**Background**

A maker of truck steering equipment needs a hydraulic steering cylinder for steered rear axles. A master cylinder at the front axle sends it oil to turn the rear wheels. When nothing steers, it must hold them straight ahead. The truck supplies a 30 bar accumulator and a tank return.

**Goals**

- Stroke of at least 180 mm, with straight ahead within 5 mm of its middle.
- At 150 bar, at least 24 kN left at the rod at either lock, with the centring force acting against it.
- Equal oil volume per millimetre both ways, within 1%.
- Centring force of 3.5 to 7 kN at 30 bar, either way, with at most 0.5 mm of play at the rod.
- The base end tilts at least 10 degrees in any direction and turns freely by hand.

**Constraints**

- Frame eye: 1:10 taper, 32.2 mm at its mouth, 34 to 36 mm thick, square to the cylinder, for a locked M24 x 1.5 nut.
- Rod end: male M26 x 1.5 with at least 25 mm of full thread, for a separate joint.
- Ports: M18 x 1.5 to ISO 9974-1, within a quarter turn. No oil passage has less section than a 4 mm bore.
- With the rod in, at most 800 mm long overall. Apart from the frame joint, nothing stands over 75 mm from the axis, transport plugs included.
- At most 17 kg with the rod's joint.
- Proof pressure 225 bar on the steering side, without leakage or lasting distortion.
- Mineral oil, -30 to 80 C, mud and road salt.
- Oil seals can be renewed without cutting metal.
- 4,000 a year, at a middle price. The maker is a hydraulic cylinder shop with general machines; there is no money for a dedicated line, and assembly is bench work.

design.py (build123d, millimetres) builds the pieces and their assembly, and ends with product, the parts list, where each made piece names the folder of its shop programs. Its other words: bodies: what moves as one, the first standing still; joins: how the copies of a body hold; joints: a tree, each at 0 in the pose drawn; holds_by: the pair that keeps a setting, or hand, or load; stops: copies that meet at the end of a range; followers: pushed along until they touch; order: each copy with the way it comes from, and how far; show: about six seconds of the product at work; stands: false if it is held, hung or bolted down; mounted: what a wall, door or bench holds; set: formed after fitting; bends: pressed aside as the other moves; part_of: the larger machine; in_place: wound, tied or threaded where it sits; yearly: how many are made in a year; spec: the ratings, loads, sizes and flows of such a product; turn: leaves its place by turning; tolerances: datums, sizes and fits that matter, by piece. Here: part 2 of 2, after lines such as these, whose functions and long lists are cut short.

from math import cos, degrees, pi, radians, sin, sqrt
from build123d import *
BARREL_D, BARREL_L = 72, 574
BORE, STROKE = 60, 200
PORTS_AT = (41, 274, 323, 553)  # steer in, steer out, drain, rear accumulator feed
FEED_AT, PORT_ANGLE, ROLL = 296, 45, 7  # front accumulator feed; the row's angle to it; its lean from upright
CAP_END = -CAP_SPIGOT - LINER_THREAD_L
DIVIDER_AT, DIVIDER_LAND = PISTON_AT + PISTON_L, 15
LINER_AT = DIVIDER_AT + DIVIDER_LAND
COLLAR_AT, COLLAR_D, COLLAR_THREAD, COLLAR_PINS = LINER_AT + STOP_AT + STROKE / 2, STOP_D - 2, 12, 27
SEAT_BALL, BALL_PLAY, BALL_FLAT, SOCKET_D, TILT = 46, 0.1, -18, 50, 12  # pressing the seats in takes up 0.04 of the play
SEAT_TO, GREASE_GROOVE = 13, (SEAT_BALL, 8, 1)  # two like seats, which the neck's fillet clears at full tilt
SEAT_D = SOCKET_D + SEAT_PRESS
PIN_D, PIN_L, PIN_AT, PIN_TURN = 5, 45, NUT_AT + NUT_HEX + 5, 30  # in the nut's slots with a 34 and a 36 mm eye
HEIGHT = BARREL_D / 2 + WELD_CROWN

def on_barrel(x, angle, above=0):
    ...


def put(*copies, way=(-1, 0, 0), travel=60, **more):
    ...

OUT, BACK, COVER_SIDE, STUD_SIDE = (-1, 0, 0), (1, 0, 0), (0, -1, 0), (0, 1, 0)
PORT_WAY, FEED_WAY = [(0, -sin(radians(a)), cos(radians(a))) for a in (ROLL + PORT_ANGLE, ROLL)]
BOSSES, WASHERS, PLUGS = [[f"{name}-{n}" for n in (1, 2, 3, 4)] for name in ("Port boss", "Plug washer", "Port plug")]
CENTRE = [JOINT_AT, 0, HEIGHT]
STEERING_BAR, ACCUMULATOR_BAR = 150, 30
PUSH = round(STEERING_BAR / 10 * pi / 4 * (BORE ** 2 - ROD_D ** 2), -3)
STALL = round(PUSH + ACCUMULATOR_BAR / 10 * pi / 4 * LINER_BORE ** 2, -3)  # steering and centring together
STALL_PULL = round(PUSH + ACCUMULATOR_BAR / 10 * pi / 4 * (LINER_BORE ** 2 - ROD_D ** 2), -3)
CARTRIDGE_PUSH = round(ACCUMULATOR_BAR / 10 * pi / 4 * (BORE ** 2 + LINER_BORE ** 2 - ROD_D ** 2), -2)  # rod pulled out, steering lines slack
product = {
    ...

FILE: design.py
    "followers": [  # accumulator oil presses both toward the stop
        {"joint": "front float", "between": ["Front floating piston-1", "Rod collar-1"], "toward": -1},
        {"joint": "rear float", "between": ["Rear floating piston-1", "Rod collar-1"], "toward": 1},
    ],
    "bends": [["Boot-1", "Joint housing-1"], ["Boot-1", "Large boot clip-1"]],  # the housing holds the boot back as the stud tilts
    "order": [
        {"group": "base", "steps": [{"put": ["Base cap-1"]}, put("Joint housing-1", way=BACK)]},
        {"put": ["Barrel-1"]},
        put("Feed boss-1", way=FEED_WAY), put(*BOSSES, way=PORT_WAY),
        put("@base", way=BACK), {"put": ["Weld bead-1"], "in_place": "poured"},  # the last weld; the weldment is washed and painted with the housing still empty
        {"group": "piston", "steps": [{"put": ["Steering piston-1"]}, put("Piston O-ring-1", way=BACK), put("Piston seal-1", way=BACK), put("Piston guide band-1")]},
        {"group": "divider", "steps": [{"put": ["Divider-1"]}, put("Inner rod seal-1", way=BACK), put("Divider guide band-1"),
                                       put("Backup ring-2"), put("Barrel O-ring-2")]},
        {"group": "front", "steps": [{"put": ["Front floating piston-1"]}, put("Inner rod seal-2", way=BACK), put("Floating piston seal-1"), put("Floating piston guide band-1", way=BACK)]},
        {"group": "rear", "steps": [{"put": ["Rear floating piston-1"]}, put("Floating piston seal-2", way=BACK), put("Floating piston guide band-2")]},
        {"group": "liner", "steps": [{"put": ["Liner-1"]}, put("Barrel O-ring-3"), put("Barrel O-ring-4", way=BACK)]},
        {"group": "cartridge", "steps": [
            {"put": ["Tail rod-1"]}, put("@front", way=BACK, travel=160), put("Rod collar-1", way=BACK), put("@liner", way=BACK, travel=280),
            put("@divider"), put("@rear", way=BACK)]},
        put("@cartridge", travel=600),  # screwed home by the divider's pin holes
        put("@piston", travel=300), put("Rod-1", travel=300),  # screwed on with the tail rod drawn out to the mouth
        {"group": "gland", "steps": [{"put": ["Gland-1"]}, put("Rod cup seal-1"), put("Wiper-1"), put("Gland guide band-1", way=BACK),
                                     put("Backup ring-1", way=BACK), put("Barrel O-ring-1", way=BACK)]},
        put("@gland", travel=100), put("Gland wire ring-1", travel=80),  # the gland goes in past the groove, and is drawn back onto the ring
        put("Gland circlip-1"),
        # The joint is greased, filled and rolled shut on the painted barrel, booted at once, and then tried
        put("Ball seat-1", way=COVER_SIDE), put("Ball stud-1", way=COVER_SIDE, travel=130),
        *[put(name, way=COVER_SIDE) for name in ("Ball seat-2", "Thrust ring-1", "Seat spacer-1", "Seat spring-1", "Joint cover-1")],
        put("Boot-1", way=STUD_SIDE, travel=80), put("Large boot clip-1", way=STUD_SIDE, travel=80), put("Small boot clip-1", way=STUD_SIDE),
        put("Castle nut-1", way=STUD_SIDE), put("Split pin-1", way=(-cos(radians(PIN_TURN)), 0, -sin(radians(PIN_TURN)))),
        put(*WASHERS, way=PORT_WAY), put(*PLUGS, way=PORT_WAY), put("Plug washer-5", way=FEED_WAY), put("Port plug-5", way=FEED_WAY), put("Type label-1", way=(0, 0, 1)),
    ],
    "show": [
        {"move": {"stroke": STROKE / 2}, "seconds": 1}, {"move": {"stroke": STROKE, "swivel.tilt": TILT / 2}, "seconds": 1.5},
        {"move": {"stroke": STROKE / 2, "swivel.tilt": 0}, "seconds": 1.5}, {"move": {"stroke": 0, "swivel.tilt": -TILT / 2}, "seconds": 1.5},
        {"move": {"swivel.tilt": 0}, "seconds": 0.5},
    ],
    "tolerances": {  # the seats are 0.03 to 0.07 tight, so that they hold in the cold and never close on the ball
        "Joint housing": {"features": [{"at": [0, SOCKET_D / 2, 0], "size": [-0.01, 0.01]}]},
        "Ball seat": {"features": [{"at": [0, SEAT_D / 2, SEAT_TO / 2], "size": [-0.01, 0.01]}]},
    },
    "spec": {
        "use": "truck, outdoor", "celsius": [-30, 80], "grams": 15000,  # with the rod's ball joint, which is not fitted
        "mates": [["Rod-1", "M26x1.5"], ["Ball stud-1", "M24x1.5"], *[[name, "M18x1.5"] for name in (*BOSSES, "Feed boss-1")]],
        "loads": [{"in": "Barrel-1", "bar": STEERING_BAR}, {"in": "Liner-1", "bar": ACCUMULATOR_BAR},
                  {"joint": "stroke", "newtons": PUSH}, {"on": "Ball stud-1", "newtons": STALL, "way": OUT, "at": CENTRE},
                  {"on": "Ball stud-1", "newtons": STALL_PULL, "way": BACK, "at": CENTRE},
                  {"on": "Divider-1", "newtons": CARTRIDGE_PUSH, "way": OUT}],
        "flows": [{"of": "hydraulic oil", "bar": bar, "in": list(on_barrel(x, angle, 1).position), "out": [room, 0, HEIGHT + r], "bore": 4}
                  for x, angle, bar, room, r in (
                      (PORTS_AT[0], PORT_ANGLE, STEERING_BAR, STROKE / 2, 22), (PORTS_AT[1], PORT_ANGLE, STEERING_BAR, DIVIDER_AT - 5, 28),
                      (FEED_AT, 0, ACCUMULATOR_BAR, LINER_AT + 50, 20), (PORTS_AT[2], PORT_ANGLE, 1, COLLAR_AT - 50, 20),
                      (PORTS_AT[3], PORT_ANGLE, ACCUMULATOR_BAR, BARREL_L + CAP_END - 1, 0))],
    },
}
